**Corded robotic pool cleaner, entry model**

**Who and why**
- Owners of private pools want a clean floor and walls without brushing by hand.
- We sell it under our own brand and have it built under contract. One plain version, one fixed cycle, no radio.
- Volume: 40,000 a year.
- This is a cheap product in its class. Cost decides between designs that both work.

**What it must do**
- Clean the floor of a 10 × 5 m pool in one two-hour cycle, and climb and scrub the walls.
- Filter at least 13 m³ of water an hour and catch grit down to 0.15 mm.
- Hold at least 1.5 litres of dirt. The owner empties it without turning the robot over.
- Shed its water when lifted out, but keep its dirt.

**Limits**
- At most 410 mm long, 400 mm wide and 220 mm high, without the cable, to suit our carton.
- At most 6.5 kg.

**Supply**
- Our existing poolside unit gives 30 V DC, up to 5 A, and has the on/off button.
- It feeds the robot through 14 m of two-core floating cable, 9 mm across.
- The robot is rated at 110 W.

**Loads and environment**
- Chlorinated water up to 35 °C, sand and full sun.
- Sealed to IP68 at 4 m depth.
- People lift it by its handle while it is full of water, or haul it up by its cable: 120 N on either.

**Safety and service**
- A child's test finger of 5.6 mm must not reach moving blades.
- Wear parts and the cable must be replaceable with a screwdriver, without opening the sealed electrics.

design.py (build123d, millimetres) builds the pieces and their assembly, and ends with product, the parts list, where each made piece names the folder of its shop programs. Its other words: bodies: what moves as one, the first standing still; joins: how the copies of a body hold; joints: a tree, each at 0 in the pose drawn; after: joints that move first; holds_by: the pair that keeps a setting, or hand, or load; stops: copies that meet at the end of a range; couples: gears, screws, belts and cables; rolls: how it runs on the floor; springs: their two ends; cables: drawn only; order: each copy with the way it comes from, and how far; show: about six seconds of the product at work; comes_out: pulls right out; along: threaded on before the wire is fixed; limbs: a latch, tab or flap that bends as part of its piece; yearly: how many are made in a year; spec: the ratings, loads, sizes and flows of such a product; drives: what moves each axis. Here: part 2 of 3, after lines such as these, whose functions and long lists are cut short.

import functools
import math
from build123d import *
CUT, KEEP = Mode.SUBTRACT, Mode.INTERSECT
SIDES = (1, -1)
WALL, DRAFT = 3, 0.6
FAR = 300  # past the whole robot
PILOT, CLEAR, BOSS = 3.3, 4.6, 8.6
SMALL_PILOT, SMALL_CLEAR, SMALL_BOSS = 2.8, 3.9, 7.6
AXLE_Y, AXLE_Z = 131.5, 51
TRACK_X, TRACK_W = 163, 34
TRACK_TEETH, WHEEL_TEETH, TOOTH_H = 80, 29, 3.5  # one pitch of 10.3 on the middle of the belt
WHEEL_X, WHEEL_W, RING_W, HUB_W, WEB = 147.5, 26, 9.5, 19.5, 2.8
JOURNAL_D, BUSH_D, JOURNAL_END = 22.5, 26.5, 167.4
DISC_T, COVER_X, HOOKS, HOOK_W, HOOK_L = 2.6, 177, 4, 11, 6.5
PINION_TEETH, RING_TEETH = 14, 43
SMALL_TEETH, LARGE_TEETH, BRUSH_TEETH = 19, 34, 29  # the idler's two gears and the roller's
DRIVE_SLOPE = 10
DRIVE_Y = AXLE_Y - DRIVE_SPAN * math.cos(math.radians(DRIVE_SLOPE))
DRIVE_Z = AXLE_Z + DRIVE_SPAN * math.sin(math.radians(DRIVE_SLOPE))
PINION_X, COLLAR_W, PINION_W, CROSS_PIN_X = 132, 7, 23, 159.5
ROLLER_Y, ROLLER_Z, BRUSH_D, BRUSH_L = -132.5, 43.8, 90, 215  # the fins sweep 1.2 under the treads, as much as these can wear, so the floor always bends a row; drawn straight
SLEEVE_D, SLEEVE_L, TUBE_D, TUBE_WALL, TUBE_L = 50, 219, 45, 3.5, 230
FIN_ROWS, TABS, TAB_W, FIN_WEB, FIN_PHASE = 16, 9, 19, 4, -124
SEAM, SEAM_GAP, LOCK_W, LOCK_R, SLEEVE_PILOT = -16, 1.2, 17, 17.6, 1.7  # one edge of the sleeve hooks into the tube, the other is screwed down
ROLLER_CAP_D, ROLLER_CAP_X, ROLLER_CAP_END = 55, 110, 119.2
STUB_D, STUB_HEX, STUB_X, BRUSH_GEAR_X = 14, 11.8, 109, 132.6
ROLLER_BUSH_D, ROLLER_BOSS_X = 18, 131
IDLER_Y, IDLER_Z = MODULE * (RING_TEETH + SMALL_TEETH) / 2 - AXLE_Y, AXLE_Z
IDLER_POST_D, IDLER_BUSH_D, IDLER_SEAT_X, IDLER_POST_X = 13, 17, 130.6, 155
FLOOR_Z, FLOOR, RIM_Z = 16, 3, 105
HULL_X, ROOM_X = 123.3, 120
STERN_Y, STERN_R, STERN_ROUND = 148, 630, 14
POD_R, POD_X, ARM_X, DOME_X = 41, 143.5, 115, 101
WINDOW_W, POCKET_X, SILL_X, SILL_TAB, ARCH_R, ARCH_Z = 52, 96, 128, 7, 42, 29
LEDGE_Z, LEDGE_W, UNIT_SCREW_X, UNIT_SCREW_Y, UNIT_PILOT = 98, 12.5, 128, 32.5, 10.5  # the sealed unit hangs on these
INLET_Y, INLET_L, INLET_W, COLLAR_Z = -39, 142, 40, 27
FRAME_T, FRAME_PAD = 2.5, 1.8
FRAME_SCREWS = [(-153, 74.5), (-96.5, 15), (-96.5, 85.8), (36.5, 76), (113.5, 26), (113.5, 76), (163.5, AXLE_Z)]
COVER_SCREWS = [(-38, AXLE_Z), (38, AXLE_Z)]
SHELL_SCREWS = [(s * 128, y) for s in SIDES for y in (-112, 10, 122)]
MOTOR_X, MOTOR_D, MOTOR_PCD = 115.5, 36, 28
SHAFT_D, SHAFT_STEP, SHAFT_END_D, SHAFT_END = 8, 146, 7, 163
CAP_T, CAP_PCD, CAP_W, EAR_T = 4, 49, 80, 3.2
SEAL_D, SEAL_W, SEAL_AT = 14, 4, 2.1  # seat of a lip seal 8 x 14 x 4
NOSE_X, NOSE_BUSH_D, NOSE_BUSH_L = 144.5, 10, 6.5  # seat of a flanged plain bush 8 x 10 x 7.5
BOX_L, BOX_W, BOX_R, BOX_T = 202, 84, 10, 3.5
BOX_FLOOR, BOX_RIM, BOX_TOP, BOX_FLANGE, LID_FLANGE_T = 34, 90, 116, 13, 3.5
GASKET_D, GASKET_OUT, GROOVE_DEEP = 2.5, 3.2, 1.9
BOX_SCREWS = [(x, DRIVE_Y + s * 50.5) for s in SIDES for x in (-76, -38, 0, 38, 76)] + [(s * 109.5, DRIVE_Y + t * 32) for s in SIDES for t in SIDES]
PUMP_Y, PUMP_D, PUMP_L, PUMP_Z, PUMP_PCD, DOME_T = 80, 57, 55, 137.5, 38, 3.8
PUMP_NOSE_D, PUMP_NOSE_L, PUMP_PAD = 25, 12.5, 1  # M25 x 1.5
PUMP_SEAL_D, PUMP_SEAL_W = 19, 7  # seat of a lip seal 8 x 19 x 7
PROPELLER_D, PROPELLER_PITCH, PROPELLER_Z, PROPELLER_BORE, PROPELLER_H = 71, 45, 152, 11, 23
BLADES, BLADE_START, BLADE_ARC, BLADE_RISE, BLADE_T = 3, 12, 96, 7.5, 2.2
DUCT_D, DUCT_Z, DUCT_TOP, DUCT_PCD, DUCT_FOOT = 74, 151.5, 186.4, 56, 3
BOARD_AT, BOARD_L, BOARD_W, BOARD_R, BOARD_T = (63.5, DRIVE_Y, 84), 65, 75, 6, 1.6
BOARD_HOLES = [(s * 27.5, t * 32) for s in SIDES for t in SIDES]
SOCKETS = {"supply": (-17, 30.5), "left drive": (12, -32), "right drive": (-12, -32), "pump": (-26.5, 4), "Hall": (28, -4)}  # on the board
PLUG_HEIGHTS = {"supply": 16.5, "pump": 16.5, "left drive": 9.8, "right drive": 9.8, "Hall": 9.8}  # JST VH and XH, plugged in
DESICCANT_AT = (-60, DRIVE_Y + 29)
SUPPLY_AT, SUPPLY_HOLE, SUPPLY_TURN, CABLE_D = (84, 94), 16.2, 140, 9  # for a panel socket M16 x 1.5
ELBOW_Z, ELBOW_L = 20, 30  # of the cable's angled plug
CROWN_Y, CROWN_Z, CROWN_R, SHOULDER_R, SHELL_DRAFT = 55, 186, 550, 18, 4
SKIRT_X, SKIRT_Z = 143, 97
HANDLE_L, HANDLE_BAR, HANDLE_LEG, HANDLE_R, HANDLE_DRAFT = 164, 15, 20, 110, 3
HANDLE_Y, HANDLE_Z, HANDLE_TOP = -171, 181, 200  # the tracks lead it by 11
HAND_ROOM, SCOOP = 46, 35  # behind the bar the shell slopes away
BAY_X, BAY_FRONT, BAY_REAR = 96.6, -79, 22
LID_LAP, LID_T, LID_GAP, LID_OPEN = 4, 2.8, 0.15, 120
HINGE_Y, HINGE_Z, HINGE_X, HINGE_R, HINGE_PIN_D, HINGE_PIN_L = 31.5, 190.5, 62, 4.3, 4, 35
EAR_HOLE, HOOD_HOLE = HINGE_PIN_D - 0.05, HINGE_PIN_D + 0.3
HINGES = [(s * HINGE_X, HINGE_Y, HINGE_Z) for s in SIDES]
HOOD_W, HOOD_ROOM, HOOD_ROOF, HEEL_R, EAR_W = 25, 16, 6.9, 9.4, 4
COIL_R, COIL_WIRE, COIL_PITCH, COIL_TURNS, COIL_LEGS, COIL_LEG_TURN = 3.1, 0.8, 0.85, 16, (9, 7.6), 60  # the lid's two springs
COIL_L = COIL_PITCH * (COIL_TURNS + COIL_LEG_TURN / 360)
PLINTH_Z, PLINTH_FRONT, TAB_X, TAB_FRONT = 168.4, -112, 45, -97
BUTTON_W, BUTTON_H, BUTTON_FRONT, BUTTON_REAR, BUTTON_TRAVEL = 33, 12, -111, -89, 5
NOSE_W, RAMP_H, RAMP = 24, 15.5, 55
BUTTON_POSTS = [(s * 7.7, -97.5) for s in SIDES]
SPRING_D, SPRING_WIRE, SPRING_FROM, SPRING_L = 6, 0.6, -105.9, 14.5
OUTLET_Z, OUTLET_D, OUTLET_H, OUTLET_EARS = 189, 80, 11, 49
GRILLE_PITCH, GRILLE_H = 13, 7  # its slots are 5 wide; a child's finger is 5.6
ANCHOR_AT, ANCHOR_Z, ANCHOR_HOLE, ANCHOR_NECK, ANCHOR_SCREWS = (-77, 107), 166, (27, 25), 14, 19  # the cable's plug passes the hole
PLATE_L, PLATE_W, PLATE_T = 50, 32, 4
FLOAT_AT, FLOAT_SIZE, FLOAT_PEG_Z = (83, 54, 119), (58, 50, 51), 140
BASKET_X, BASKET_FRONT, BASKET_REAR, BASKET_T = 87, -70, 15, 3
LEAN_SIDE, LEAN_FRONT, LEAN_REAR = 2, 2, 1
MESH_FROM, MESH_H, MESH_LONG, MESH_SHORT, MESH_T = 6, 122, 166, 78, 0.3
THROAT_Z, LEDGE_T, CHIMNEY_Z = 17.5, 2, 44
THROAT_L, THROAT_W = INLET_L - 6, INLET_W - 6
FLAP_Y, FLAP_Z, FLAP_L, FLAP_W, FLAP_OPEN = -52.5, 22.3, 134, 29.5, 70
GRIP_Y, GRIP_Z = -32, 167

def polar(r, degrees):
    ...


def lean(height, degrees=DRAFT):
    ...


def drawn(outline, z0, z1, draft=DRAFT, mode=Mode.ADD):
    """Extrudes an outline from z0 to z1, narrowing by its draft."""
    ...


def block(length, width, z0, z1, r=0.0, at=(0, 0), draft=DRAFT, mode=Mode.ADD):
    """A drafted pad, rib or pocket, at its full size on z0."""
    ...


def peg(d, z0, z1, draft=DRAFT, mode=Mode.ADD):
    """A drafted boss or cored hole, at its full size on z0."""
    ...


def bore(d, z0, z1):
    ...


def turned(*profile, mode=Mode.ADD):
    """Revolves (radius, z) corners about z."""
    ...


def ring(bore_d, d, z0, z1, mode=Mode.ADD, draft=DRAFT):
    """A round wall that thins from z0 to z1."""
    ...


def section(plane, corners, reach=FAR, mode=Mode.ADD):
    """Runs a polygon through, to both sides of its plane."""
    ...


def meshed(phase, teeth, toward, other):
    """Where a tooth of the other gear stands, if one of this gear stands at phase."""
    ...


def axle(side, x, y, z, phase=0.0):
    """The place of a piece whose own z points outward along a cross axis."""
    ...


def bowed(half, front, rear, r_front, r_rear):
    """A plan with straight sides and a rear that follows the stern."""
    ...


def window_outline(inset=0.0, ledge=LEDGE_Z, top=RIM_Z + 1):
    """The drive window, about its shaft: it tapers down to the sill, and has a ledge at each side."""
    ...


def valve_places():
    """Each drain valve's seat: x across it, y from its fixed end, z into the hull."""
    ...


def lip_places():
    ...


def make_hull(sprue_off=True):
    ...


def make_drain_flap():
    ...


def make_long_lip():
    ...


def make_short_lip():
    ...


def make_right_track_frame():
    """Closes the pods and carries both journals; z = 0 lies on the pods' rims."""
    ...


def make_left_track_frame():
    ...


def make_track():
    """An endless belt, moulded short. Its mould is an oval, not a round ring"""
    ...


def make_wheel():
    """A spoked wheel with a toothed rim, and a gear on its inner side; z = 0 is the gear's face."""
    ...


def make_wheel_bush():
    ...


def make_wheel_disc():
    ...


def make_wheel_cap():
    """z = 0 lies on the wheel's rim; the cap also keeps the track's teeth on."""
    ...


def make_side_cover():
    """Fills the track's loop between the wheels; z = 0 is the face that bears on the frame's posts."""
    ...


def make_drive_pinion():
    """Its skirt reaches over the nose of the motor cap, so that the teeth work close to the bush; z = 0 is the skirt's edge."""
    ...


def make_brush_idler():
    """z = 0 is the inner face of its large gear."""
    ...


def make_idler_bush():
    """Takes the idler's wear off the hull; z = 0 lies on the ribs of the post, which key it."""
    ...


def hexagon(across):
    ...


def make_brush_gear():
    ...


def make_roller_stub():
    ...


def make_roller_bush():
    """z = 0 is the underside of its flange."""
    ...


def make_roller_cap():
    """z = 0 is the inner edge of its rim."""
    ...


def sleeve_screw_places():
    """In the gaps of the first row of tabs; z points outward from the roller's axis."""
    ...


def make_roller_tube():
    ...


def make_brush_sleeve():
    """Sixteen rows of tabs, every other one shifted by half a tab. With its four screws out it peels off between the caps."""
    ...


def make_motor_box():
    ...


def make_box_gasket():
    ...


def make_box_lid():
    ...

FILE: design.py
def make_motor_cap():
    """Carries a gear motor, its seal and the bush under the pinion. Its rim fills the hull's drive window, and its ears rest on the ledges; z = 0 is the motor's face."""
    low, high, wall, tip = ARCH_Z + 3.6 - DRIVE_Z, RIM_Z - 0.2 - DRIVE_Z, HULL_X - MOTOR_X, NOSE_X - MOTOR_X
    with BuildPart() as gussets:
        with PolarLocations(0, 2, angular_range=180):
            block(MOTOR_D + 2, 2.6, CAP_T, CAP_T + 12)
        turned((0, CAP_T), (MOTOR_D / 2, CAP_T), (8, CAP_T + 11.5), (0, CAP_T + 11.5), mode=KEEP)
    with BuildPart() as cap:
        block(CAP_W, high - low, 0, CAP_T, 1, (0, (low + high) / 2), 1)
        drawn(window_outline(0.12, LEDGE_Z + 0.12, RIM_Z - 0.3), CAP_T, wall)
        drawn(window_outline(2.3, LEDGE_Z + EAR_T - 0.4, RIM_Z - 2.3), wall, CAP_T, mode=CUT)
        for s in SIDES:
            with Locations((s * UNIT_SCREW_Y, LEDGE_Z + EAR_T / 2 - DRIVE_Z)):
                block(10.6, EAR_T + 0.1, CAP_T, UNIT_SCREW_X + 5 - MOTOR_X)
                block(CLEAR, EAR_T + 1, UNIT_SCREW_X + 5 - MOTOR_X, UNIT_SCREW_X - 3 - MOTOR_X, draft=1, mode=CUT)  # a slot, so that the unit's length is free
        turned((0, CAP_T), (9.3, CAP_T), (7.8, tip), (0, tip))  # nose
        add(gussets.part)
        seat, back = tip - NOSE_BUSH_L, SEAL_AT + SEAL_W
        turned((0, 0), (10.05, 0), (10.05, SEAL_AT), (SEAL_D / 2 + 0.4, SEAL_AT), (SEAL_D / 2, SEAL_AT + 0.8), (SEAL_D / 2, back), (6.2, back), (5.4, seat),
               (NOSE_BUSH_D / 2 - 0.015, seat), (NOSE_BUSH_D / 2 - 0.015, tip - 0.5), (NOSE_BUSH_D / 2 + 0.3, tip), (0, tip), mode=CUT)  # seats of the gearbox's pilot, the seal and the bush
        block(4, 20, tip, tip - 1.2, mode=CUT)  # two notches, for a screwdriver under the bush's flange
        ring(38.4, 42.6, 0, 1.15, CUT)  # groove for an O-ring 39 x 1.5
        for pcd, d in ((MOTOR_PCD, 3.2), (CAP_PCD, SMALL_CLEAR)):
            with PolarLocations(pcd / 2, 4, 45):
                bore(d, 0, CAP_T)
    return cap.part


def blade_face():
    """The underside of a blade: a left-hand screw surface, rounded at its tips. Turned anticlockwise, seen from above, it lifts the water."""
    def edge(r):
        trim = math.degrees(max(r - 26, 0) ** 2 / 12 / r)
        angles = [trim + (BLADE_ARC - 2 * trim) * k / 8 for k in range(9)]
        return [Vector(*polar(r, -a), BLADE_RISE + PROPELLER_PITCH * a / 360) for a in angles]

    rows = [edge(6 + (PROPELLER_D / 2 - 6) * k / 8) for k in range(9)]
    return Rot(Z=-BLADE_START) * Face.make_surface_from_array_of_points(rows, tol=0.005)


def under_blade():
    """What lies under a blade, falling away to the foot of the next one."""
    low = BLADE_RISE - 1
    rises = [(-2, low + 0.2), *[(BLADE_ARC * k / 12, BLADE_RISE + BLADE_T / 2 + PROPELLER_PITCH * BLADE_ARC * k / 12 / 360) for k in range(13)], (BLADE_ARC + 20, low + 0.2)]
    ribs = [Rot(Z=-BLADE_START - a) * Wire.make_polygon([(5, 0, 0), (100, 0, 0), (100, 0, z), (5, 0, z)]) for a, z in rises]
    return Solid.make_loft(ribs, ruled=True)


def make_propeller():
    blade = Solid.extrude(blade_face(), (0, 0, BLADE_T))
    with BuildSketch() as flatted:  # the shaft's flat drives it
        Circle(3.13)
        with Locations((5.63, 0)):
            Rectangle(6, 6, mode=CUT)
    with BuildPart() as propeller:
        turned((0, 0), (6.8, 0), (7, BLADE_RISE - 1), (6.65, PROPELLER_H - 0.3), (6.35, PROPELLER_H), (0, PROPELLER_H))
        with PolarLocations(0, BLADES):
            add([blade, under_blade() & Solid.make_cone(7.04, 7.45, PROPELLER_H, Plane.XY.offset(BLADE_RISE - 1))])  # the hub's draft turns round under each blade
        drawn(flatted.face(), 0, PROPELLER_BORE, mode=CUT)
        peg(7, 0, 0.4, 45, CUT)
        bore(3.3, 0, PROPELLER_H)
        peg(6.8, PROPELLER_H, PROPELLER_BORE + WALL, 1, CUT)
    return propeller.part


def make_pump_duct():
    h = DUCT_TOP - DUCT_Z
    with BuildPart() as duct:
        ring(DUCT_D - 0.4, DUCT_D + 5.6, 0, h)
        ring(DUCT_D, DUCT_D + 12, 0, DUCT_FOOT)
        with PolarLocations(DUCT_PCD / 2, 4, 45):
            block(16, SMALL_BOSS + 1, 0, DUCT_FOOT, 4, (3.6, 0))
            bore(SMALL_CLEAR, 0, DUCT_FOOT)
        with PolarLocations(DUCT_D / 2, 12):
            block(4, 2, 0.5, -5.3, draft=0)  # posts of the guard
        ring(DUCT_D - 5, DUCT_D - 0.8, -4.5, -6.1)  # the guard leaves 4.5 to the duct and to the box lid; a child's finger is 5.6
    return duct.part


def make_control_board():
    with BuildPart() as board:
        with BuildSketch():
            RectangleRounded(BOARD_L, BOARD_W, BOARD_R)
            with Locations(*BOARD_HOLES):
                Circle(1.6, mode=CUT)
        extrude(amount=BOARD_T)
    return board.part


# ---------------------------------------------------------------- top

def crown(y):
    return CROWN_Z - CROWN_R + math.sqrt(CROWN_R**2 - (y - CROWN_Y) ** 2)


def under_crown(out=0.0, mode=KEEP):
    """The body under the shell's curved top, that far outside it."""
    front, top, rear = (Vector(-FAR, CROWN_Y, CROWN_Z - CROWN_R) + Vector(0, *polar(CROWN_R + out, a)) for a in (116, 90, 64))
    foot = Vector(0, 0, -FAR)
    outline = Wire([Edge.make_three_point_arc(front, top, rear), *Wire.make_polygon([rear, rear + foot, front + foot, front], close=False).edges()])
    add(Solid.extrude(Face(outline), (2 * FAR, 0, 0)), mode=mode)


@functools.cache
def dome(inset=0.0):
    with BuildPart() as body:
        drawn(bowed(HULL_X - inset, -AXLE_Y - 2 + inset, STERN_Y + 1.5 - inset, 30 - inset, 30 - inset), RIM_Z, CROWN_Z + 5, SHELL_DRAFT)
        under_crown(-inset)
        fillet(body.faces().sort_by(Axis.Z)[-1].edges(), SHOULDER_R - inset)
        with Locations(Pos(0, HANDLE_Y + HANDLE_BAR, HANDLE_Z) * Rot(X=SCOOP)):  # the scoop for the hand, from one leg of the handle to the other
            block(HANDLE_L - 2 * HANDLE_LEG - 2 + 3 * inset, 120, -HAND_ROOM - inset, 0, draft=0, mode=CUT)
    return body.part


def skirt(inset=0.0):
    """Laps over the hull's rim and covers the pods."""
    with BuildPart() as body:
        drawn(bowed(SKIRT_X - inset, -AXLE_Y - 4.2 + inset, STERN_Y + 3.8 - inset, 14 - inset, 14 - inset), SKIRT_Z, RIM_Z + WALL - inset, SHELL_DRAFT)
        if not inset:
            chamfer(body.edges().group_by(Axis.Z)[-1], 1)
    return body.part


def handle_plan(inset=0.0, mode=Mode.ADD):
    """The loop's plan, with its draft, from the skirt up."""
    out, inside = lean(HANDLE_Z - SKIRT_Z, HANDLE_DRAFT) - inset, lean(HANDLE_TOP + 1 - HANDLE_Z, HANDLE_DRAFT) + inset
    with BuildPart() as plan:
        block(HANDLE_L + 2 * out, 2 * (out - HANDLE_Y), SKIRT_Z, HANDLE_TOP + 1, 24 + out, draft=HANDLE_DRAFT)
        block(HANDLE_L - 2 * (HANDLE_LEG - inside), 2 * (inside - HANDLE_Y - HANDLE_BAR), HANDLE_TOP + 1, SKIRT_Z, 8 + inside, draft=HANDLE_DRAFT, mode=CUT)
    add(plan.part, mode=mode)


def under_handle(mode=Mode.ADD):
    """The air under the bar and ahead of its two struts."""
    foot, knee = -AXLE_Y - 5, HANDLE_Y + HANDLE_BAR + 10
    section(Plane.YZ, [(-FAR, SKIRT_Z - 1), (foot, SKIRT_Z - 1), (knee, HANDLE_Z - 8), (knee - 6, HANDLE_Z), (-FAR, HANDLE_Z)], mode=mode)


@functools.cache
def handle(inset=0.0):
    """The carrying loop, which rises from the crown over the front of the shell: a channel, open below. With an inset, its hollow."""
    with BuildPart() as loop:
        handle_plan(inset)
        block(2 * FAR, FAR, 0, FAR, at=(0, BAY_FRONT - 6 - FAR / 2), draft=0, mode=KEEP)
        with Locations(axle(1, 0, HANDLE_Y, HANDLE_TOP - HANDLE_R, -90)):
            peg(2 * (HANDLE_R - inset), -FAR, FAR, 0, KEEP)
        top = loop.faces().filter_by(GeomType.CYLINDER).sort_by(SortBy.AREA)[-1]
        fillet([edge for edge in top.edges() if edge.center().Y < BAY_FRONT - 7], 6 - inset)
        if inset:  # a wall across each leg keeps the hull shut
            front, rear, e = -AXLE_Y - 1.4, -AXLE_Y + 0.8, lean(HANDLE_TOP - RIM_Z)
            section(Plane.YZ, [(front, RIM_Z), (rear, RIM_Z), (rear + e, HANDLE_TOP), (front - e, HANDLE_TOP)], mode=CUT)
        else:
            under_handle(CUT)
    return loop.part


def plinth(inset=0.0, mode=Mode.ADD):
    """The level seat of the lid's button."""
    e, rear = lean(26, 3), BAY_FRONT - 1 - inset * 1.6
    block(BUTTON_W + 8 + 2 * (e - inset), rear - PLINTH_FRONT + e - inset, PLINTH_Z - 26, PLINTH_Z - inset, 7 - inset, (0, (rear + PLINTH_FRONT - e + inset) / 2), 3, mode)


def anchor_well(grow=0.0):
    """The well in which the cable is anchored."""
    e = grow + 0.4 + lean(CROWN_Z - ANCHOR_Z, 5)
    block(PLATE_L + 2 * e, PLATE_W + 2 * e, CROWN_Z, ANCHOR_Z - grow, 8 + e, ANCHOR_AT, 5, CUT)


@functools.cache
def shell_room():
    with BuildPart() as room:
        add([dome(WALL), skirt(WALL)])
        plinth(WALL)
        anchor_well(WALL)
    return room.part


def hinge_ear():
    """An ear of the shell, about the hinge's axis, with its foot."""
    with BuildPart() as ear:
        with BuildSketch(Plane.YZ):
            Circle(HINGE_R)
            Polygon((-HINGE_R + 0.05, 0.5), (-HINGE_R - 0.6, -6.5), (HINGE_R + 5, -6.5), (HINGE_R - 0.3, 1.5), align=None)
        extrude(amount=EAR_W, both=True)
        block(EAR_W + 0.1, 40, -7, 7, mode=KEEP)
    return ear.part


def hood_room(mode=Mode.ADD):
    """The room for a spring under a hood of the lid."""
    block(HOOD_ROOM + 1, 12.6, -7, HOOD_ROOF, at=(0, -0.5), draft=3, mode=mode)


def hinge_hood():
    """A knuckle of the lid, about the hinge's axis: a hood over the spring, braced by three ribs. Its heel stops the open lid on the crown."""
    drop = HINGE_Z - crown(HINGE_Y + 8)
    heel, tip = (polar(r, LID_OPEN - math.degrees(math.asin(drop / r))) for r in (HEEL_R - 2.6, HEEL_R))
    with BuildPart() as rib:
        section(Plane.YZ, [(-9, -4.5), (-9, 6), (-54, crown(HINGE_Y - 54) + 2 - HINGE_Z), (-30, crown(HINGE_Y - 30) + 1 - HINGE_Z)], 2)
        block(2, 120, -11, 7, mode=KEEP)
    with BuildPart() as hood:
        with BuildSketch(Plane.YZ):
            Circle(HINGE_R)
            Polygon((0, -HINGE_R), (0, 0), polar(HINGE_R, 25), heel, tip, (-7, tip[1]), (-9.4, tip[1] - 2), (-10, -4.5), (-5.5, -4.5), align=None)
        extrude(amount=HOOD_W, both=True)
        block(HOOD_W + 0.1, 40, -7, 12, mode=KEEP)
        with GridLocations(HOOD_W / 2 - 2, 1, 3, 1):
            add(rib.part)
    return hood.part


def make_top_shell():
    with BuildPart() as shell:
        add([dome(), skirt(), handle()])
        plinth()
        add([shell_room(), handle(WALL)], mode=CUT)

        with BuildPart() as collar:  # round the basket's bay
            block(2 * BAY_X + 5.4, BAY_REAR - BAY_FRONT + 5.4, CROWN_Z, crown(BAY_FRONT) - 12, 7, (0, (BAY_FRONT + BAY_REAR) / 2))
            under_crown(-1)
            under_crown(-10, CUT)
        bay_opening(CUT)

        with Locations((0, PUMP_Y)):  # the outlet's collar, round the duct
            peg(OUTLET_D + 6.4, CROWN_Z - 4, OUTLET_Z)
            peg(OUTLET_D + 6, CROWN_Z - 4, DUCT_TOP - 8)
            peg(OUTLET_D, DUCT_TOP - 8, OUTLET_Z, mode=CUT)
            peg(OUTLET_D + 3, DUCT_TOP - 8, DUCT_TOP - 6.5, 45, CUT)
            with Locations((-OUTLET_EARS, 0), (OUTLET_EARS, 0)):
                peg(BOSS, CROWN_Z - 2, OUTLET_Z)
                peg(BOSS, CROWN_Z - 2, OUTLET_Z - 13)
                peg(PILOT + 0.1, OUTLET_Z, OUTLET_Z - 13, mode=CUT)
        anchor_well()
        with Locations(ANCHOR_AT):
            block(*ANCHOR_HOLE, ANCHOR_Z, ANCHOR_Z - WALL, 4, draft=0, mode=CUT)
            with GridLocations(2 * ANCHOR_SCREWS, 1, 2, 1):
                peg(BOSS, ANCHOR_Z - 1, ANCHOR_Z - 11)
                peg(PILOT + 0.1, ANCHOR_Z, ANCHOR_Z - 11, mode=CUT)
        with Locations(*[(s * FLOAT_AT[0], FLOAT_AT[1]) for s in SIDES]):
            block(28, 2.5, CROWN_Z - 1.5, FLOAT_PEG_Z)  # blades for the floats

        ears, under = HOOD_W + EAR_W + 0.6, crown(HINGE_Y) - 1
        with Locations(*HINGES):
            with GridLocations(ears, 1, 2, 1):
                add(hinge_ear())
                block(2, 26, under - HINGE_Z, under - HINGE_Z - 9, at=(0, 5))  # ribs carry the ears and the lid's heel
            block(ears, 2, under - HINGE_Z, under - HINGE_Z - 8, at=(0, 8))
            with Locations((-COIL_L / 2, COIL_R + COIL_WIRE / 2 - 1)):
                bore(2, -HINGE_R, -10)  # for the spring's leg
        with Locations(axle(1, 0, HINGE_Y, HINGE_Z)):
            bore(EAR_HOLE, -BAY_X, BAY_X)
        with Locations(*[(x, y - BUTTON_TRAVEL / 2) for x, y in BUTTON_POSTS]):
            block(8.4, 8 + BUTTON_TRAVEL, PLINTH_Z, PLINTH_Z - WALL, 4.1, draft=0, mode=CUT)  # the slots' ends stop the button
        block(7, 2.4, PLINTH_Z, PLINTH_Z + 7.5, at=(0, SPRING_FROM - 1.17))  # the spring's abutment
        with Locations(*[(s * x, y) for s in SIDES for x, y in ((56, CROWN_Y - 4), (30, HANDLE_Y + HANDLE_BAR / 2))]):
            bore(3, HANDLE_Z, HANDLE_TOP + 1)  # the air leaves crown and handle here, so that it sinks
        with Locations(*SHELL_SCREWS):
            bore(CLEAR, RIM_Z, RIM_Z + WALL)
    return shell.part


def bay_opening(mode=Mode.ADD):
    block(2 * BAY_X + 0.4, BAY_REAR - BAY_FRONT + 0.4, CROWN_Z + 1, crown(BAY_FRONT) - 13, 4.5, (0, (BAY_FRONT + BAY_REAR) / 2), mode=mode)


def make_filter_lid():
    middle, length, width = (BAY_FRONT + BAY_REAR) / 2, 2 * (BAY_X + LID_LAP), BAY_REAR - BAY_FRONT + 2 * LID_LAP
    with BuildPart() as lid:
        block(length, width, PLINTH_Z - 2, CROWN_Z + 5, 9, (0, middle), 1)
        under_crown(LID_GAP + LID_T)
        chamfer(lid.faces().sort_by(Axis.Z)[-1].edges(), 1)
        under_crown(LID_GAP, CUT)
        with BuildPart() as ridges:
            with Locations((0, middle)), GridLocations(16, 1, 5, 1):
                block(4, width - 40, PLINTH_Z, CROWN_Z + 5, 1.9)
            under_crown(LID_GAP + LID_T + 1)
            under_crown(1, CUT)
        with BuildPart() as seal:  # a lip in the basket's mouth
            block(2 * BAY_X - 16, BAY_REAR - BAY_FRONT - 16.6, CROWN_Z + 2, PLINTH_Z - 6, 3, (0, middle + 0.6))
            block(2 * BAY_X - 19.8, BAY_REAR - BAY_FRONT - 20.4, PLINTH_Z - 6, CROWN_Z + 2, 1.4, (0, middle + 0.6), mode=CUT)
            under_crown(1)
            under_crown(-4, CUT)
        tip, root = BUTTON_REAR + 0.6, BAY_FRONT - LID_LAP
        section(Plane.YZ, [(tip, PLINTH_Z), (root - 0.2, PLINTH_Z), (root + 2, PLINTH_Z + 1.5), (root + 2, PLINTH_Z + LID_T), (tip, PLINTH_Z + LID_T)], NOSE_W / 2 - 1)  # tongue under the button's nose
        for s in SIDES:
            with Locations((s * TAB_X, (TAB_FRONT + root + 3) / 2)):  # a finger lifts it here
                block(24, root + 3 - TAB_FRONT, PLINTH_Z + 1.1, PLINTH_Z + 3.4, 2, draft=3)
        with Locations(*HINGES):
            add(hinge_hood())
            hood_room(CUT)
        with Locations(axle(1, 0, HINGE_Y, HINGE_Z)):
            bore(HOOD_HOLE, -BAY_X, BAY_X)
    return lid.part


def make_lid_spring():
    """A torsion spring about z that throws the lid up; its first leg stands in the crown, the second presses under the hood."""
    r, wire = COIL_R, COIL_WIRE / 2
    with BuildPart() as spring:
        ring(2 * (r - wire) - 0.1, 2 * (r + wire) + 0.1, -wire - 0.05, COIL_L + wire + 0.05, draft=0)  # the coils
        with Locations(Pos(r, 0) * Rot(X=90)):
            peg(COIL_WIRE, 0, COIL_LEGS[0], 0)
        with Locations(Rot(Z=COIL_LEG_TURN) * Pos(r, 0, COIL_L) * Rot(X=-90)):
            peg(COIL_WIRE, 0, COIL_LEGS[1], 0)
    return spring.part


def make_lid_button():
    """z = 0 slides on the plinth."""
    length, middle = BUTTON_REAR - BUTTON_FRONT, (BUTTON_REAR + BUTTON_FRONT) / 2
    catch, tip = LID_T + 0.2, BUTTON_REAR + 4.3
    ramp = [(tip, catch + 0.7), (tip - lean(RAMP_H - catch - 0.7, 90 - RAMP), RAMP_H)]  # it starts well ahead of where the lid's tongue swings in
    with BuildPart() as button:
        block(BUTTON_W, length, 0, BUTTON_H, 4, (0, middle), 2)
        chamfer(button.edges().group_by(Axis.Z)[-1], 1)
        section(Plane.YZ, [*ramp, (tip, RAMP_H)], mode=CUT)
        with BuildPart() as nose:  # its ramp rises into a ridge for the thumb
            section(Plane.YZ, [(BUTTON_REAR - 1, catch), (tip, catch), *ramp, (ramp[1][0] - 1.4, RAMP_H), (ramp[1][0] - 1.8, BUTTON_H - 1)], NOSE_W)
            block(NOSE_W, FAR, 0, RAMP_H + 1, at=(0, middle), mode=KEEP)
        block(BUTTON_W - 4.4, length - 4.4, 0, BUTTON_H - 2.2, 2, (0, middle), 2, CUT)
        with Locations(*BUTTON_POSTS):
            peg(8.1, BUTTON_H - 2, -WALL - 0.3)
            peg(PILOT + 0.1, -WALL - 0.3, BUTTON_H - 2.2, mode=CUT)
        with Locations((0, middle - 2.5)), GridLocations(1, 4, 1, 3):
            block(BUTTON_W - 10, 1.8, BUTTON_H, BUTTON_H + 0.8, draft=20)  # thumb grip
    return button.part


def make_outlet_cover():
    with BuildPart() as cover:
        turned((OUTLET_D / 2 - 2, 0), (OUTLET_D / 2 + 3, 0), (OUTLET_D / 2 + 3, 2), (OUTLET_D / 2 + 1, 3), (OUTLET_D / 2 + 0.2, OUTLET_H - 1), (OUTLET_D / 2 - 0.8, OUTLET_H), (OUTLET_D / 2 - 2.2, OUTLET_H), (OUTLET_D / 2 - 2.3, OUTLET_H - GRILLE_H))
        turned((OUTLET_D / 2 - 2, 0), (OUTLET_D / 2 - 0.35, 0), (OUTLET_D / 2 - 0.6, -2.2), (OUTLET_D / 2 - 1.95, -2.2))  # pilot
        for d in range(GRILLE_PITCH, OUTLET_D - GRILLE_PITCH, GRILLE_PITCH):
            ring(d - 1.7, d + 1.7, OUTLET_H - GRILLE_H, OUTLET_H)
        with PolarLocations(0, 4, 22.5, 180):
            block(OUTLET_D - 2.8, 2.4, OUTLET_H - GRILLE_H, OUTLET_H)
        peg(6, OUTLET_H - GRILLE_H, OUTLET_H)
        with PolarLocations(OUTLET_EARS, 2):
            block(14, BOSS + 2, 0, WALL, 4, (-1.5, 0))
            bore(CLEAR, 0, WALL)
    return cover.part


def make_cable_plate():
    """Slides onto the neck of the cable's strain relief, and leads its pull into the shell."""
    with BuildPart() as plate:
        block(PLATE_L, PLATE_W, 0, PLATE_T, 8, draft=1)
        block(ANCHOR_NECK + 0.5, PLATE_W + ANCHOR_NECK + 0.5, PLATE_T, 0, ANCHOR_NECK / 2, (0, -PLATE_W / 2), 1, CUT)
        with GridLocations(2 * ANCHOR_SCREWS, 1, 2, 1):
            bore(CLEAR, 0, PLATE_T)
    return plate.part


def make_float():
    length, width, height = FLOAT_SIZE
    with BuildPart() as body:
        block(length, width, height, 0, 7, draft=1.5)
        fillet(body.edges().group_by(Axis.Z)[0], 4)
        block(27.6, 2.1, height, FLOAT_PEG_Z - FLOAT_AT[2], mode=CUT)
    return body.part


# ---------------------------------------------------------------- basket

def basket_body(inset=0.0, mode=Mode.ADD):
    h = CROWN_Z + 4 - COLLAR_Z
    low, high, x, front, rear = COLLAR_Z + inset, COLLAR_Z + h, BASKET_X - inset, BASKET_FRONT + inset, BASKET_REAR - inset
    foot, top = x + lean(inset, LEAN_SIDE), x + lean(h, LEAN_SIDE)
    with BuildPart() as body:
        section(Plane.XZ, [(-foot, low), (foot, low), (top, high), (-top, high)])
        section(Plane.YZ, [(front - lean(inset, LEAN_FRONT), low), (rear + lean(inset, LEAN_REAR), low), (rear + lean(h, LEAN_REAR), high), (front - lean(h, LEAN_FRONT), high)], mode=KEEP)
        fillet([e for e in body.edges() if e.bounding_box().size.Z > h / 2], 3.8 - inset)
    add(body.part, mode=mode)


def basket_walls():
    """The middle of each mesh panel, on its wall's inner face with z outward: rear, front, right, left."""
    middle, t = (BASKET_FRONT + BASKET_REAR) / 2, BASKET_T
    feet = [((0, BASKET_REAR - t), 180, LEAN_REAR), ((0, BASKET_FRONT + t), 0, LEAN_FRONT), ((BASKET_X - t, middle), 90, LEAN_SIDE), ((t - BASKET_X, middle), -90, LEAN_SIDE)]
    return [Pos(*at, COLLAR_Z) * Rot(Z=turn) * Rot(X=90 + tilt) * Pos(0, MESH_FROM + MESH_H / 2) for at, turn, tilt in feet]


def throat(mode=Mode.ADD):
    block(THROAT_L + 0.5, THROAT_W + 0.5, CHIMNEY_Z + 1, THROAT_Z + LEDGE_T, 1, (0, INLET_Y), mode=mode)


def rim_gusset():
    """Leads the basket's rim into the bay; the origin is on the rim's upper edge, and +x points outward."""
    with BuildPart() as gusset:
        section(Plane.XZ, [(-5, -2), (-0.2, -2), (-0.25, -WALL - 0.6), (-5, -15)], 2)
        block(12, 2, -1, -16, mode=KEEP)
    return gusset.part


def make_basket():
    rim_x, rim_front, rim_rear = BAY_X - 0.6, BAY_FRONT + 0.6, BAY_REAR - 0.6
    gussets = [(s * x, y, turn) for s in SIDES for x, y, turn in ((rim_x, rim_front + 14, 90 - 90 * s), (rim_x, rim_rear - 14, 90 - 90 * s), (60, rim_front, -90), (60, rim_rear, 90))]
    with BuildPart() as basket:
        with BuildPart() as rim:
            block(2 * rim_x, rim_rear - rim_front, CROWN_Z + 1, PLINTH_Z - 6, 4.5, (0, (BAY_FRONT + BAY_REAR) / 2))
            under_crown(-WALL - 0.2, CUT)
        basket_body()
        chamfer(basket.edges().group_by(Axis.Z)[0], 2)
        add([Pos(x, y, crown(y)) * Rot(Z=turn) * rim_gusset() for x, y, turn in gussets])
        under_crown(-0.2)
        basket_body(BASKET_T, CUT)
        block(INLET_L - 0.8, INLET_W - 0.8, COLLAR_Z, THROAT_Z, 2.5, (0, INLET_Y), 1)  # spigot
        chamfer(basket.edges().group_by(Axis.Z)[0], 1)
        block(INLET_L - 1.2, INLET_W - 1.2, COLLAR_Z + 1, CHIMNEY_Z, 2.5, (0, INLET_Y))
        throat(CUT)
        block(FLAP_L - 5, FLAP_W - 3, THROAT_Z, THROAT_Z + LEDGE_T, 1, (0, FLAP_Y + FLAP_W / 2), 0, CUT)
        for wall, width, columns in zip(basket_walls(), (MESH_LONG, MESH_LONG, MESH_SHORT, MESH_SHORT), (4, 4, 2, 2)):
            across, up = (width - 3) / columns, (MESH_H - 3) / 2
            with Locations(wall), GridLocations(across, up, columns, 2):
                block(across - 7, up - 7, BASKET_T + 0.3, -0.3, 3, draft=LEAN_FRONT + 2, mode=CUT)
        with Locations(axle(1, 0, FLAP_Y, FLAP_Z)):
            bore(1.97, -BAY_X, BAY_X)
        with Locations(axle(1, 0, GRIP_Y, GRIP_Z)):
            bore(SMALL_CLEAR, -BAY_X, BAY_X)
    return basket.part


def make_long_mesh():
    with BuildPart() as mesh:  # a weave of 100 micron, drawn as a sheet
        block(MESH_LONG, MESH_H, 0, MESH_T, 3, draft=0)
    return mesh.part


def make_short_mesh():
    with BuildPart() as mesh:
        block(MESH_SHORT, MESH_H, 0, MESH_T, 3, draft=0)
    return mesh.part


GRIP_X = BASKET_X - BASKET_T + lean(GRIP_Z - COLLAR_Z, LEAN_SIDE)


def make_basket_handle():
    """A bar across the basket's mouth, along x."""
    with BuildPart() as bar:
        block(2 * GRIP_X - 1, 16, 0, 2.6, 3, draft=3)
        block(2 * GRIP_X - 1, 2.4, 0, -10, draft=1)
        for s in SIDES:
            with Locations(axle(s, 0, 0, 0)):
                peg(SMALL_BOSS, GRIP_X - 13, GRIP_X + 0.3, 0)
                peg(SMALL_PILOT + 0.1, GRIP_X + 0.3, GRIP_X - 12, mode=CUT)
        slant = lean(20, LEAN_SIDE)
        section(Plane.XZ, [(slant - GRIP_X, -20), (GRIP_X - slant, -20), (GRIP_X + slant, 20), (-GRIP_X - slant, 20)], mode=KEEP)
    return bar.part


def make_inlet_flap():
    """The check flap, hinged on x; its heels meet the throat's front wall when it is open."""
    under, end = THROAT_Z + LEDGE_T - FLAP_Z, FLAP_L / 2
    room = FLAP_Y - INLET_Y + THROAT_W / 2 + 0.05
    heel = polar(8, math.degrees(math.acos(-room / 8)) - FLAP_OPEN)
    with BuildPart() as flap:
        block(FLAP_L, FLAP_W, under, under + 2.6, 1, (0, FLAP_W / 2), 3)
        block(FLAP_L - 18, FLAP_W - 9, under, under + 0.5, 1, (0, FLAP_W / 2), 20, CUT)  # a sunk panel, and a slot at each front corner
        with Locations((0, 3.4)), GridLocations(FLAP_L - 11, 1, 2, 1):
            block(4, 1.1, under, under + 0.8, draft=5, mode=CUT)
        with BuildPart() as gusset:
            section(Plane.YZ, [(0, 0), (0, under + 1), (FLAP_W - 3, under + 1), heel], 2)
            section(Plane.XZ, [(-1.1, under), (1.1, under), (0.9, 8), (-0.9, 8)], mode=KEEP)
        with GridLocations((FLAP_L - 14) / 3, 1, 4, 1):
            add(gusset.part)
        for s in SIDES:
            with Locations(axle(s, 0, 0, 0, 90)):
                turned((0, end - 9.3), (2.6, end - 9), (2.6, end - 0.3), (1.4, end - 0.1), (0, end - 0.1))
                peg(2.4, end, end - 7, 0.8, CUT)
    return flap.part


# ---------------------------------------------------------------- bought parts

def make_screw(d, length, head, high, pointed=True):
    """Pan head screw; z = 0 bears on the work."""
    tip = [(0.1 * d, -length), (d / 2, 0.8 * d - length)] if pointed else [(0.38 * d, -length), (d / 2, 0.12 * d - length)]
    with BuildPart() as screw:
        turned((0, -length), *tip, (d / 2, 0), (head / 2, 0), (head / 2, 0.55 * high), (0.32 * head, high), (0, high))
        with PolarLocations(0, 2, angular_range=180):
            block(0.55 * head, 0.13 * head, high, 0.45 * high, draft=5, mode=CUT)
    return screw.part


def make_sealing_screw():
    """M3 x 10 with a captive washer of 9, whose bonded rubber seals on z = 0."""
    with BuildPart() as screw:
        add(Pos(0, 0, 1.5) * make_screw(3, 10, 5.6, 2.4, False))
        turned((0, 0), (4.5, 0), (4.5, 1.1), (3, 1.5), (0, 1.5))
    return screw.part


def make_ring(bore_d, d, height):
    with BuildPart() as part:
        peg(d, 0, height, 0)
        bore(bore_d, 0, height)
    return part.part


def make_pin(d, length):
    with BuildPart() as pin:
        peg(d, 0, length, 0)
        chamfer(pin.edges().filter_by(GeomType.CIRCLE), 0.1 * d)
    return pin.part


def make_set_screw(d, length):
    """Without a head; z = 0 is its slotted end."""
    with BuildPart() as screw:
        peg(d, 0, -length, 0)
        chamfer(screw.edges().filter_by(GeomType.CIRCLE), 0.1 * d)
        block(2 * d, 0.14 * d, 0, -0.3 * d, draft=0, mode=CUT)
    return screw.part


def make_o_ring(bore_d, cord):
    with BuildPart() as o_ring:
        Torus((bore_d + cord) / 2, cord / 2)
    return o_ring.part


def make_shaft_seal(d, w):
    """Lip seal for an 8 mm shaft; its open side, at +z, faces the water. Its rubber case is 0.3 over the seat."""
    r, d = SHAFT_D / 2, d + 0.3
    with BuildPart() as seal:
        turned((d / 2 - 0.3, 0), (d / 2, 0.7), (d / 2, w), (d / 2 - 1, w), (d / 2 - 1, 0.3 * w), (r + 1.4, 0.3 * w), (r + 1.6, 0.9 * w), (r + 1, 0.95 * w), (r, 0.7 * w),
               (r + 0.7, 0.3 * w), (r, 0.1 * w), (r, 0.05 * w), (r + 1.5, 0))
    return seal.part


def make_nose_bush():
    """z = 0 is the underside of its flange. Its bore is drawn as it is when pressed in."""
    r, hole = NOSE_BUSH_D / 2, SHAFT_D / 2 + 0.03
    with BuildPart() as bush:
        turned((hole, -NOSE_BUSH_L), (r - 0.45, -NOSE_BUSH_L), (r, 0.8 - NOSE_BUSH_L), (r, 0), (7.5, 0), (7.5, 1), (hole + 0.3, 1), (hole, 0.7))
    return bush.part


GEARBOX_L, CAN_L, ENCODER_L = 39.5, 50, 14


def make_drive_gearbox():
    with BuildPart() as gearbox:
        peg(MOTOR_D, 0, -GEARBOX_L, 0)
        chamfer(gearbox.edges().filter_by(GeomType.CIRCLE), 0.4)
        peg(20, 0, 2, 0)
        with PolarLocations(MOTOR_PCD / 2, 4, 45):
            bore(3, 0, -7)
        bore(SHAFT_D + 0.2, -7, 2)
    return gearbox.part


def make_drive_motor():
    end = -GEARBOX_L - CAN_L
    with BuildPart() as motor:
        peg(MOTOR_D - 0.4, -GEARBOX_L, end, 0)
        fillet(motor.edges().group_by(Axis.Z)[0], 1)
        peg(MOTOR_D - 4, end, end - ENCODER_L, 0)
        block(15, 5, end - ENCODER_L, end - ENCODER_L - 4, draft=0)  # six-way plug
    return motor.part


def make_drive_shaft():
    """Its end is stepped down, so that the cross hole passes the seal and the bush without touching."""
    step, end, r = SHAFT_STEP - MOTOR_X, SHAFT_END - MOTOR_X, SHAFT_END_D / 2
    with BuildPart() as shaft:
        turned((0, -7), (SHAFT_D / 2, -7), (SHAFT_D / 2, step - 0.5), (SHAFT_D / 2 - 0.15, step), (r, step), (r, end - 0.6), (r - 0.6, end), (0, end))
        with Locations(Pos(0, 0, CROSS_PIN_X - MOTOR_X) * Rot(Y=90)):
            bore(3, -SHAFT_D, SHAFT_D)
    return shaft.part


def make_pump_motor():
    with BuildPart() as motor:
        peg(PUMP_D, 0, -PUMP_L, 0)
        chamfer(motor.edges().filter_by(GeomType.CIRCLE), 1)
        for z in (-10, -PUMP_L + 14):
            ring(PUMP_D - 1, PUMP_D + 1, z, z - 0.6, CUT)  # joints of the end shields
        bore(PUMP_NOSE_D + 7, 0, -3)
        with PolarLocations(PUMP_PCD / 2, 2):
            bore(4, 0, -6)
        bore(SHAFT_D + 0.2, -12, 0)
    return motor.part


def make_pump_nose():
    """The motor's threaded nose stands in the pump's stream: it holds the seal and gives the motor's heat to the water."""
    r, seat, hole, top = PUMP_NOSE_D / 2, PUMP_SEAL_D / 2, SHAFT_D / 2 + 1.5, PUMP_NOSE_L
    with BuildPart() as nose:
        turned((hole, -3), (r + 3.5, -3), (r + 3.5, 0), (r, 0), (r, top - 0.8), (r - 0.8, top), (seat + 0.4, top), (seat, top - 1), (seat, top - PUMP_SEAL_W), (hole, top - PUMP_SEAL_W))
    return nose.part


def make_pump_shaft():
    step, end = PROPELLER_Z - PUMP_Z - 0.4, PROPELLER_Z - PUMP_Z + PROPELLER_BORE  # the propeller is clamped on the end
    with BuildPart() as shaft:
        peg(SHAFT_D, -12, step, 0)
        chamfer(shaft.edges().group_by(Axis.Z)[-1], 0.4)
        peg(6, step, end, 0)
        block(6, 6, step, end, at=(5.5, 0), draft=0, mode=CUT)
        bore(3, end - 8, end)
    return shaft.part


def make_supply_socket():
    """M16 x 1.5, potted behind its contacts, with its sealing ring on z = 0; the plug's ring screws onto an M14 x 1."""
    with BuildPart() as socket_body:
        turned((0, -11), (6.5, -11), (6.5, -9), (7.3, -9), (8, -8.3), (8, 0), (10, 0), (10, 1), (7, 1), (7, 11.4), (6.4, 12), (0, 12))
        drawn(hexagon(21), 1, 4, 0)
        with GridLocations(5, 1, 2, 1):
            bore(2, 4, 12)
    return socket_body.part


def make_supply_plug():
    """Angled toward +x and moulded onto the cable; z = 0 is the face that the socket stands on."""
    with BuildPart() as plug_body:
        turned((7, 4.5), (10, 4.5), (10, 13.5), (9, 14), (9, ELBOW_Z + 5), (7, ELBOW_Z + 7), (0, ELBOW_Z + 7), (0, 12), (7, 12))
        with GridLocations(5, 1, 2, 1):
            peg(1.9, 12, 5, 0)
        with Locations(Pos(0, 0, ELBOW_Z) * Rot(Y=90)):
            peg(13, 0, ELBOW_L, 1.5)
            bore(CABLE_D + 0.1, 12, ELBOW_L)
    return plug_body.part


def make_strain_relief():
    """Moulded onto the cable: a flange that the shell's hole keeps from turning, a neck for the plate, and a ribbed guard against kinks."""
    top = HANDLE_TOP - ANCHOR_Z
    with BuildPart() as relief:
        block(ANCHOR_HOLE[0] - 0.6, ANCHOR_HOLE[1] - 0.6, 0, -5, 4, draft=0)
        peg(ANCHOR_NECK, 0, PLATE_T, 0)
        turned((0, PLATE_T), (10, PLATE_T), (10, PLATE_T + 2.5), (8, PLATE_T + 4), (6, top), (0, top))
        for z in range(14, int(top) - 2, 4):
            ring(CABLE_D + 2, 20, z, z + 1.5, CUT, 0)
        bore(CABLE_D + 0.1, -5, top)
    return relief.part


def make_locknut(d, across, height):
    with BuildPart() as nut:
        drawn(hexagon(across), 0, height, 0)
        bore(d, 0, height)
    return nut.part


def make_desiccant():
    with BuildPart() as bag:
        block(50, 16, 0, 10, 3, draft=0)
        fillet(bag.edges().group_by(Axis.Z)[-1], 2.5)
    return bag.part


# ---------------------------------------------------------------- assembly

REAR_PHASE, FRONT_PHASE = 180 / WHEEL_TEETH, 0
PINION_PHASE = meshed(REAR_PHASE, RING_TEETH, 180 - DRIVE_SLOPE, PINION_TEETH)
IDLER_PHASE = meshed(FRONT_PHASE, RING_TEETH, 0, SMALL_TEETH)
ROLLER_PHASE = meshed(IDLER_PHASE, LARGE_TEETH, math.degrees(math.atan2(ROLLER_Z - IDLER_Z, ROLLER_Y - IDLER_Y)), BRUSH_TEETH)
ROLLER_PHASE -= round((ROLLER_PHASE - FIN_PHASE - SEAM) * BRUSH_TEETH / 360) * 360 / BRUSH_TEETH
UPSIDE_DOWN = Rot(X=180)


def turned_round(side, y=0.0):
    """Leaves a place on the right, or turns it about the upright through y to the left."""
    return Pos(0, y) * Rot(Z=90 - 90 * side) * Pos(0, -y)


def bolt_circle(pcd, z, start=45):
    return [Pos(*polar(pcd / 2, start + 90 * k), z) for k in range(4)]


def at_wheels(x):
    return [axle(s, x, y, AXLE_Z) for s in SIDES for y in (AXLE_Y, -AXLE_Y)]


def at_roller(x):
    return [axle(s, x, ROLLER_Y, ROLLER_Z, ROLLER_PHASE) for s in SIDES]


def at_pinions(x):
    return [axle(s, x, DRIVE_Y, DRIVE_Z, PINION_PHASE) for s in SIDES]

def at_motors(z=0.0):
    return [turned_round(s, DRIVE_Y) * axle(1, MOTOR_X + z, DRIVE_Y, DRIVE_Z) for s in SIDES]


def at_pump(z):
    return Pos(0, PUMP_Y, z)


SUPPLY, ANCHOR = Pos(*SUPPLY_AT, BOX_TOP) * Rot(Z=SUPPLY_TURN), Pos(*ANCHOR_AT, ANCHOR_Z)
SLEEVE = axle(1, 0, ROLLER_Y, ROLLER_Z, ROLLER_PHASE - SEAM)
COILS = [axle(1, x - COIL_L / 2, y, z) for x, y, z in HINGES]

if __name__ == "__main__":
    screw, small_screw, board_screw = make_screw(4.2, 13, 8, 3.5), make_screw(3.5, 13, 6.6, 2.9), make_screw(2.9, 9.5, 5.5, 2.4)
    sealing_screw, sleeve_screw, washer = make_sealing_screw(), make_screw(2.2, 9.5, 4.2, 1.8), make_ring(4.3, 12, 1)
    flap, long_lip, short_lip, track = make_drain_flap(), make_long_lip(), make_short_lip(), make_track()
    wheel, bush, disc, wheel_cap = make_wheel(), make_wheel_bush(), make_wheel_disc(), make_wheel_cap()
    cover, pinion, roller_cap, roller_bush, motor_cap = make_side_cover(), make_drive_pinion(), make_roller_cap(), make_roller_bush(), make_motor_cap()
    gearbox, motor, shaft, drive_seal = make_drive_gearbox(), make_drive_motor(), make_drive_shaft(), make_shaft_seal(SEAL_D, SEAL_W)
    nose_bush, o_ring, lid_spring = make_nose_bush(), make_o_ring(39, 1.5), make_lid_spring()
    cross_pin, hinge_pin, flap_pin = make_set_screw(3, 16), make_pin(HINGE_PIN_D, HINGE_PIN_L), make_pin(2, 10)
    buoy, long_mesh, short_mesh = make_float(), make_long_mesh(), make_short_mesh()
    assembly = Compound(children=[
        Location() * make_hull(),  # Hull
        *[place * flap for place in valve_places()],  # Drain flap
        *[place * long_lip for place in lip_places()[0]],  # Long inlet lip
        *[place * short_lip for place in lip_places()[1]],  # Short inlet lip
        axle(1, POD_X, 0, 0) * make_right_track_frame(),  # Right track frame
        axle(-1, POD_X, 0, 0, 180) * make_left_track_frame(),  # Left track frame
        *[axle(s, POD_X + FRAME_T, y, z) * screw for s in SIDES for y, z in FRAME_SCREWS],  # Frame screw
        *[turned_round(s) * axle(1, TRACK_X, 0, AXLE_Z, 0) * track for s in SIDES],  # Track
        *[axle(s, WHEEL_X, y, AXLE_Z, phase) * wheel for s in SIDES for y, phase in ((AXLE_Y, REAR_PHASE), (-AXLE_Y, FRONT_PHASE))],  # Wheel
        *[place * bush for place in at_wheels(POD_X + FRAME_T)],  # Wheel bush
        *[place * disc for place in at_wheels(JOURNAL_END)],  # Wheel disc
        *[place * screw for place in at_wheels(JOURNAL_END + DISC_T)],  # Wheel screw
        *[place * wheel_cap for place in at_wheels(WHEEL_X + WHEEL_W)],  # Wheel cap
        *[axle(s, COVER_X - 6.5, 0, AXLE_Z) * cover for s in SIDES],  # Side cover
        *[axle(s, COVER_X - 6.5 + WALL, y, z) * screw for s in SIDES for y, z in COVER_SCREWS],  # Side cover screw
        *[place * pinion for place in at_pinions(PINION_X)],  # Drive pinion
        *[place * Rot(Y=90) * Pos(0, 0, 8) * cross_pin for place in at_pinions(CROSS_PIN_X)],  # Cross pin
        axle(1, IDLER_SEAT_X, IDLER_Y, IDLER_Z, 45) * make_idler_bush(),  # Idler bush
        axle(1, BRUSH_GEAR_X, IDLER_Y, IDLER_Z, IDLER_PHASE) * make_brush_idler(),  # Brush idler
        axle(1, IDLER_POST_X, IDLER_Y, IDLER_Z) * make_ring(5.3, 20, 1.2),  # Idler washer
        axle(1, IDLER_POST_X + 1.2, IDLER_Y, IDLER_Z) * screw,  # Idler screw
        at_roller(BRUSH_GEAR_X)[0] * make_brush_gear(),  # Brush gear
        at_roller(BRUSH_GEAR_X)[1] * make_roller_stub(),  # Roller stub
        *[place * screw for place in at_roller(STUB_X + WALL)],  # Roller screw
        *[axle(s, ROLLER_BOSS_X, ROLLER_Y, ROLLER_Z) * roller_bush for s in SIDES],  # Roller bush
        *[place * roller_cap for place in at_roller(ROLLER_CAP_X)],  # Roller cap
        at_roller(0)[0] * make_roller_tube(),  # Roller tube
        SLEEVE * make_brush_sleeve(),  # Brush sleeve
        *[SLEEVE * place * Pos(0, 0, SLEEVE_D / 2 - 0.2) * sleeve_screw for place in sleeve_screw_places()],  # Sleeve screw
        Location() * make_motor_box(),  # Motor box
        Pos(0, DRIVE_Y, BOX_RIM - GROOVE_DEEP + GASKET_D / 2) * make_box_gasket(),  # Box gasket
        Location() * make_box_lid(),  # Box lid
        *[Pos(x, y, BOX_RIM + LID_FLANGE_T) * small_screw for x, y in BOX_SCREWS],  # Box screw
        *[place * motor_cap for place in at_motors()],  # Motor cap
        *[place * o_ring for place in at_motors(0.4)],  # Cap O-ring
        *[place * hole * small_screw for place in at_motors() for hole in bolt_circle(CAP_PCD, CAP_T)],  # Cap screw
        *[Pos(s * UNIT_SCREW_X, DRIVE_Y + t * UNIT_SCREW_Y, LEDGE_Z + EAR_T) * screw for s in SIDES for t in SIDES],  # Unit screw
        *[place * gearbox for place in at_motors()],  # Drive gearbox
        *[place * motor for place in at_motors()],  # Drive motor
        *[place * shaft for place in at_pinions(MOTOR_X)],  # Drive shaft
        *[place * hole * sealing_screw for place in at_motors() for hole in bolt_circle(MOTOR_PCD, CAP_T)],  # Gearbox screw
        *[place * nose_bush for place in at_motors(NOSE_X - MOTOR_X)],  # Drive shaft bush
        *[place * drive_seal for place in at_motors(SEAL_AT)],  # Drive shaft seal
        at_pump(PUMP_Z) * make_pump_motor(),  # Pump motor
        at_pump(PUMP_Z) * make_pump_nose(),  # Pump motor nose
        at_pump(PUMP_Z) * make_pump_shaft(),  # Pump shaft
        at_pump(PUMP_Z + 0.75) * make_o_ring(PUMP_NOSE_D, 2),  # Pump O-ring
        at_pump(PUMP_Z + DOME_T + PUMP_PAD) * make_locknut(PUMP_NOSE_D, 30, 5),  # Pump motor nut
        at_pump(PUMP_Z + PUMP_NOSE_L - PUMP_SEAL_W) * make_shaft_seal(PUMP_SEAL_D, PUMP_SEAL_W),  # Pump shaft seal
        at_pump(PROPELLER_Z) * make_propeller(),  # Propeller
        at_pump(PROPELLER_Z + PROPELLER_BORE + WALL) * make_screw(3, 8, 5.6, 2.4, False),  # Propeller screw
        at_pump(DUCT_Z) * make_pump_duct(),  # Pump duct
        *[at_pump(DUCT_Z) * hole * small_screw for hole in bolt_circle(DUCT_PCD, DUCT_FOOT)],  # Duct screw
        Pos(*BOARD_AT) * make_control_board(),  # Control board
        *[Pos(*BOARD_AT) * Pos(x, y, BOARD_T) * board_screw for x, y in BOARD_HOLES],  # Board screw
        Pos(*DESICCANT_AT, BOX_FLOOR + BOX_T) * make_desiccant(),  # Desiccant bag
        SUPPLY * make_supply_socket(),  # Supply socket
        SUPPLY * Pos(0, 0, -BOX_T - 5) * make_locknut(16, 22, 5),  # Socket nut
        SUPPLY * make_supply_plug(),  # Supply plug
        ANCHOR * make_strain_relief(),  # Strain relief
        ANCHOR * make_cable_plate(),  # Cable plate
        *[ANCHOR * Pos(s * ANCHOR_SCREWS, 0, PLATE_T) * screw for s in SIDES],  # Cable plate screw
        Location() * make_top_shell(),  # Top shell
        *[Pos(x, y, RIM_Z + WALL) * screw for x, y in SHELL_SCREWS],  # Shell screw
        *[Pos(s * FLOAT_AT[0], *FLOAT_AT[1:]) * buoy for s in SIDES],  # Float
        at_pump(OUTLET_Z) * make_outlet_cover(),  # Outlet cover
        *[Pos(s * OUTLET_EARS, PUMP_Y, OUTLET_Z + WALL) * screw for s in SIDES],  # Outlet screw
        Location() * make_filter_lid(),  # Filter lid
        *[axle(s, HINGE_X - HINGE_PIN_L / 2, HINGE_Y, HINGE_Z) * hinge_pin for s in SIDES],  # Hinge pin
        *[place * lid_spring for place in COILS],  # Lid spring
        Pos(0, 0, PLINTH_Z + 0.05) * make_lid_button(),  # Lid button
        Pos(0, SPRING_FROM, PLINTH_Z + 4) * Rot(X=-90) * make_ring(SPRING_D - 2 * SPRING_WIRE, SPRING_D, SPRING_L),  # Button spring
        *[Pos(x, y, PLINTH_Z - WALL - 0.25) * UPSIDE_DOWN * washer for x, y in BUTTON_POSTS],  # Button washer
        *[Pos(x, y, PLINTH_Z - WALL - 1.25) * UPSIDE_DOWN * screw for x, y in BUTTON_POSTS],  # Button screw
        Location() * make_basket(),  # Basket
        *[wall * Pos(0, 0, -MESH_T) * long_mesh for wall in basket_walls()[:2]],  # Long filter mesh
        *[wall * Pos(0, 0, -MESH_T) * short_mesh for wall in basket_walls()[2:]],  # Short filter mesh
        Pos(0, GRIP_Y, GRIP_Z) * make_basket_handle(),  # Basket handle
        *[Pos(s * (GRIP_X + BASKET_T + 0.05), GRIP_Y, GRIP_Z) * Rot(Y=90 * s) * small_screw for s in SIDES],  # Basket screw
        Pos(0, FLAP_Y, FLAP_Z) * make_inlet_flap(),  # Inlet flap
        *[axle(s, FLAP_L / 2 - 6.6, FLAP_Y, FLAP_Z) * flap_pin for s in SIDES],  # Flap pin
    ])


def copies(name, *numbers):
    return [f"{name}-{n}" for n in numbers]


def upto(name, count, first=1):
    return copies(name, *range(first, first + count))


def made(name, material, finish, **more):
    return {name: {"folder": name.lower().replace(" ", "_"), "material": material, "finish": finish, **more}}


def bought(names, what, **more):
    return {name: {"bought": what, **more} for name in names.split(", ")}


def tapped(d, pitch, places, z0, z1):
    return [{"male": False, "d": d, "pitch": pitch, "from": [*at, z0], "to": [*at, z1]} for at in places]


def shank(d, pitch, length):
    return [{"male": True, "d": d, "pitch": pitch, "from": [0, 0, 0], "to": [0, 0, -length]}]


def put(names, way=None, travel=40, **more):
    return {"put": [names] if isinstance(names, str) else names, **({"from": list(way), "travel": travel} if way else {}), **more}


def hinge(name, on, at, axis=(1, 0, 0), **more):
    return {"name": name, "type": "hinge", "on": on, "moves": name, "at": list(at), "axis": list(axis), **more}


WHITE, GREY, PALE, DARK, BLACK = "#eef3f8 plastic", "#8ea9b3 plastic", "#b9c8c8 plastic", "#46525a plastic", "black plastic"
ACETAL, UP, DOWN, EAST, WEST = "acetal (POM)", (0, 0, 1), (0, 0, -1), (1, 0, 0), (-1, 0, 0)
GEAR_MOTOR = "planetary gear motor 36 mm, 24 V, 51:1, 110 rpm, 1.5 N m, 1 A, Hall encoder, long stainless shaft 8 h7, stepped to 7 and cross tapped M3"
PUMP_MOTOR = "brushless motor 57 mm, 24 V, 70 W, 3000 rpm, 0.22 N m, Hall sensors, stainless shaft, pump type with an M25 x 1.5 sealing nose"
STAINLESS = {"material": "stainless steel 316", "finish": "stainless steel"}
HANDS = [(1, "right", 1), (2, "left", -1)]
DRIVE_RATIO = RING_TEETH / PINION_TEETH


def motor_steps(n, side):
    out, inward = (side, 0, 0), (-side, 0, 0)
    return [put(f"Motor cap-{n}"), put(f"Drive shaft bush-{n}", out), put(f"Drive shaft seal-{n}", inward),
            put([f"Drive gearbox-{n}", f"Drive motor-{n}", f"Drive shaft-{n}"], inward, 70), put(upto("Gearbox screw", 4, 4 * n - 3), out, 60), put(f"Cap O-ring-{n}", inward, 130),
            put(f"Drive pinion-{n}", out), put(f"Cross pin-{n}", (0, *polar(1, PINION_PHASE)), 30)]


def side_steps(n, hand, side):
    out, wheels = (side, 0, 0), (2 * n - 1, 2 * n)
    steps = [f"{hand.title()} track frame-1", upto("Frame screw", len(FRAME_SCREWS), len(FRAME_SCREWS) * (n - 1) + 1), copies("Wheel bush", *wheels),
             copies("Wheel", *wheels), copies("Wheel disc", *wheels), copies("Wheel screw", *wheels), f"Track-{n}", copies("Wheel cap", *wheels),
             f"Side cover-{n}", copies("Side cover screw", *wheels)]
    return [put(step, out, 60) for step in steps]


def plugged(name, dx=0, dy=0):
    """The end of a lead: it enters the top of its plug, and goes straight down into the socket on the board. The plug's housing is left out"""
    x, y, z = BOARD_AT[0] + SOCKETS[name][0] + dx, BOARD_AT[1] + SOCKETS[name][1] + dy, BOARD_AT[2] + BOARD_T
    return ((x, y, z + PLUG_HEIGHTS[name]), DOWN), ((x, y, z + 7), DOWN)


def lead(d, finish, *points):
    """A cable in the hull through (place, heading) pairs."""
    return {"d": d, "finish": finish, "through": [["hull", list(at), list(way)] for at, way in points]}


product = {
    "name": "Robotic pool cleaner",
    "yearly": 40000,
    "pieces": {
        **made("Hull", "ASA", WHITE), **made("Top shell", "ASA", WHITE), **made("Filter lid", "ASA", DARK), **made("Lid button", ACETAL, GREY),
        **made("Outlet cover", "ASA", DARK), **made("Cable plate", "ASA", DARK),
        **made("Float", "foam", "white foam"),  # closed-cell PP bead foam
        **made("Drain flap", "rubber EPDM", "black rubber"), **made("Long inlet lip", "rubber EPDM", "black rubber"), **made("Short inlet lip", "rubber EPDM", "black rubber"),
        **made("Right track frame", "ASA", BLACK), **made("Left track frame", "ASA", BLACK), **made("Track", "TPU", GREY),
        **made("Wheel", ACETAL, PALE), **made("Wheel bush", "HDPE", WHITE), **made("Wheel disc", ACETAL, PALE),
        **made("Wheel cap", "ASA", DARK), **made("Side cover", "ASA", WHITE), **made("Drive pinion", ACETAL, GREY),
        **made("Brush idler", ACETAL, WHITE), **made("Idler bush", "HDPE", WHITE),
        **made("Brush gear", ACETAL, WHITE), **made("Roller stub", ACETAL, WHITE), **made("Roller bush", "HDPE", GREY),
        **made("Roller cap", ACETAL, PALE), **made("Roller tube", "PVC", BLACK),
        **made("Brush sleeve", "TPE", "#9db7c2 plastic"),
        **made("Motor box", "PP-GF30", BLACK), **made("Box lid", "PP-GF30", BLACK), **made("Motor cap", "PP-GF30", BLACK), **made("Box gasket", "silicone", "red rubber"),
        **made("Propeller", "PP-GF30", PALE), **made("Pump duct", "PP", BLACK), **made("Control board", "FR4", "green"),
        **made("Basket", "PP", WHITE), **made("Basket handle", "PP", GREY), **made("Inlet flap", "PC", "#dde4f3 plastic"),
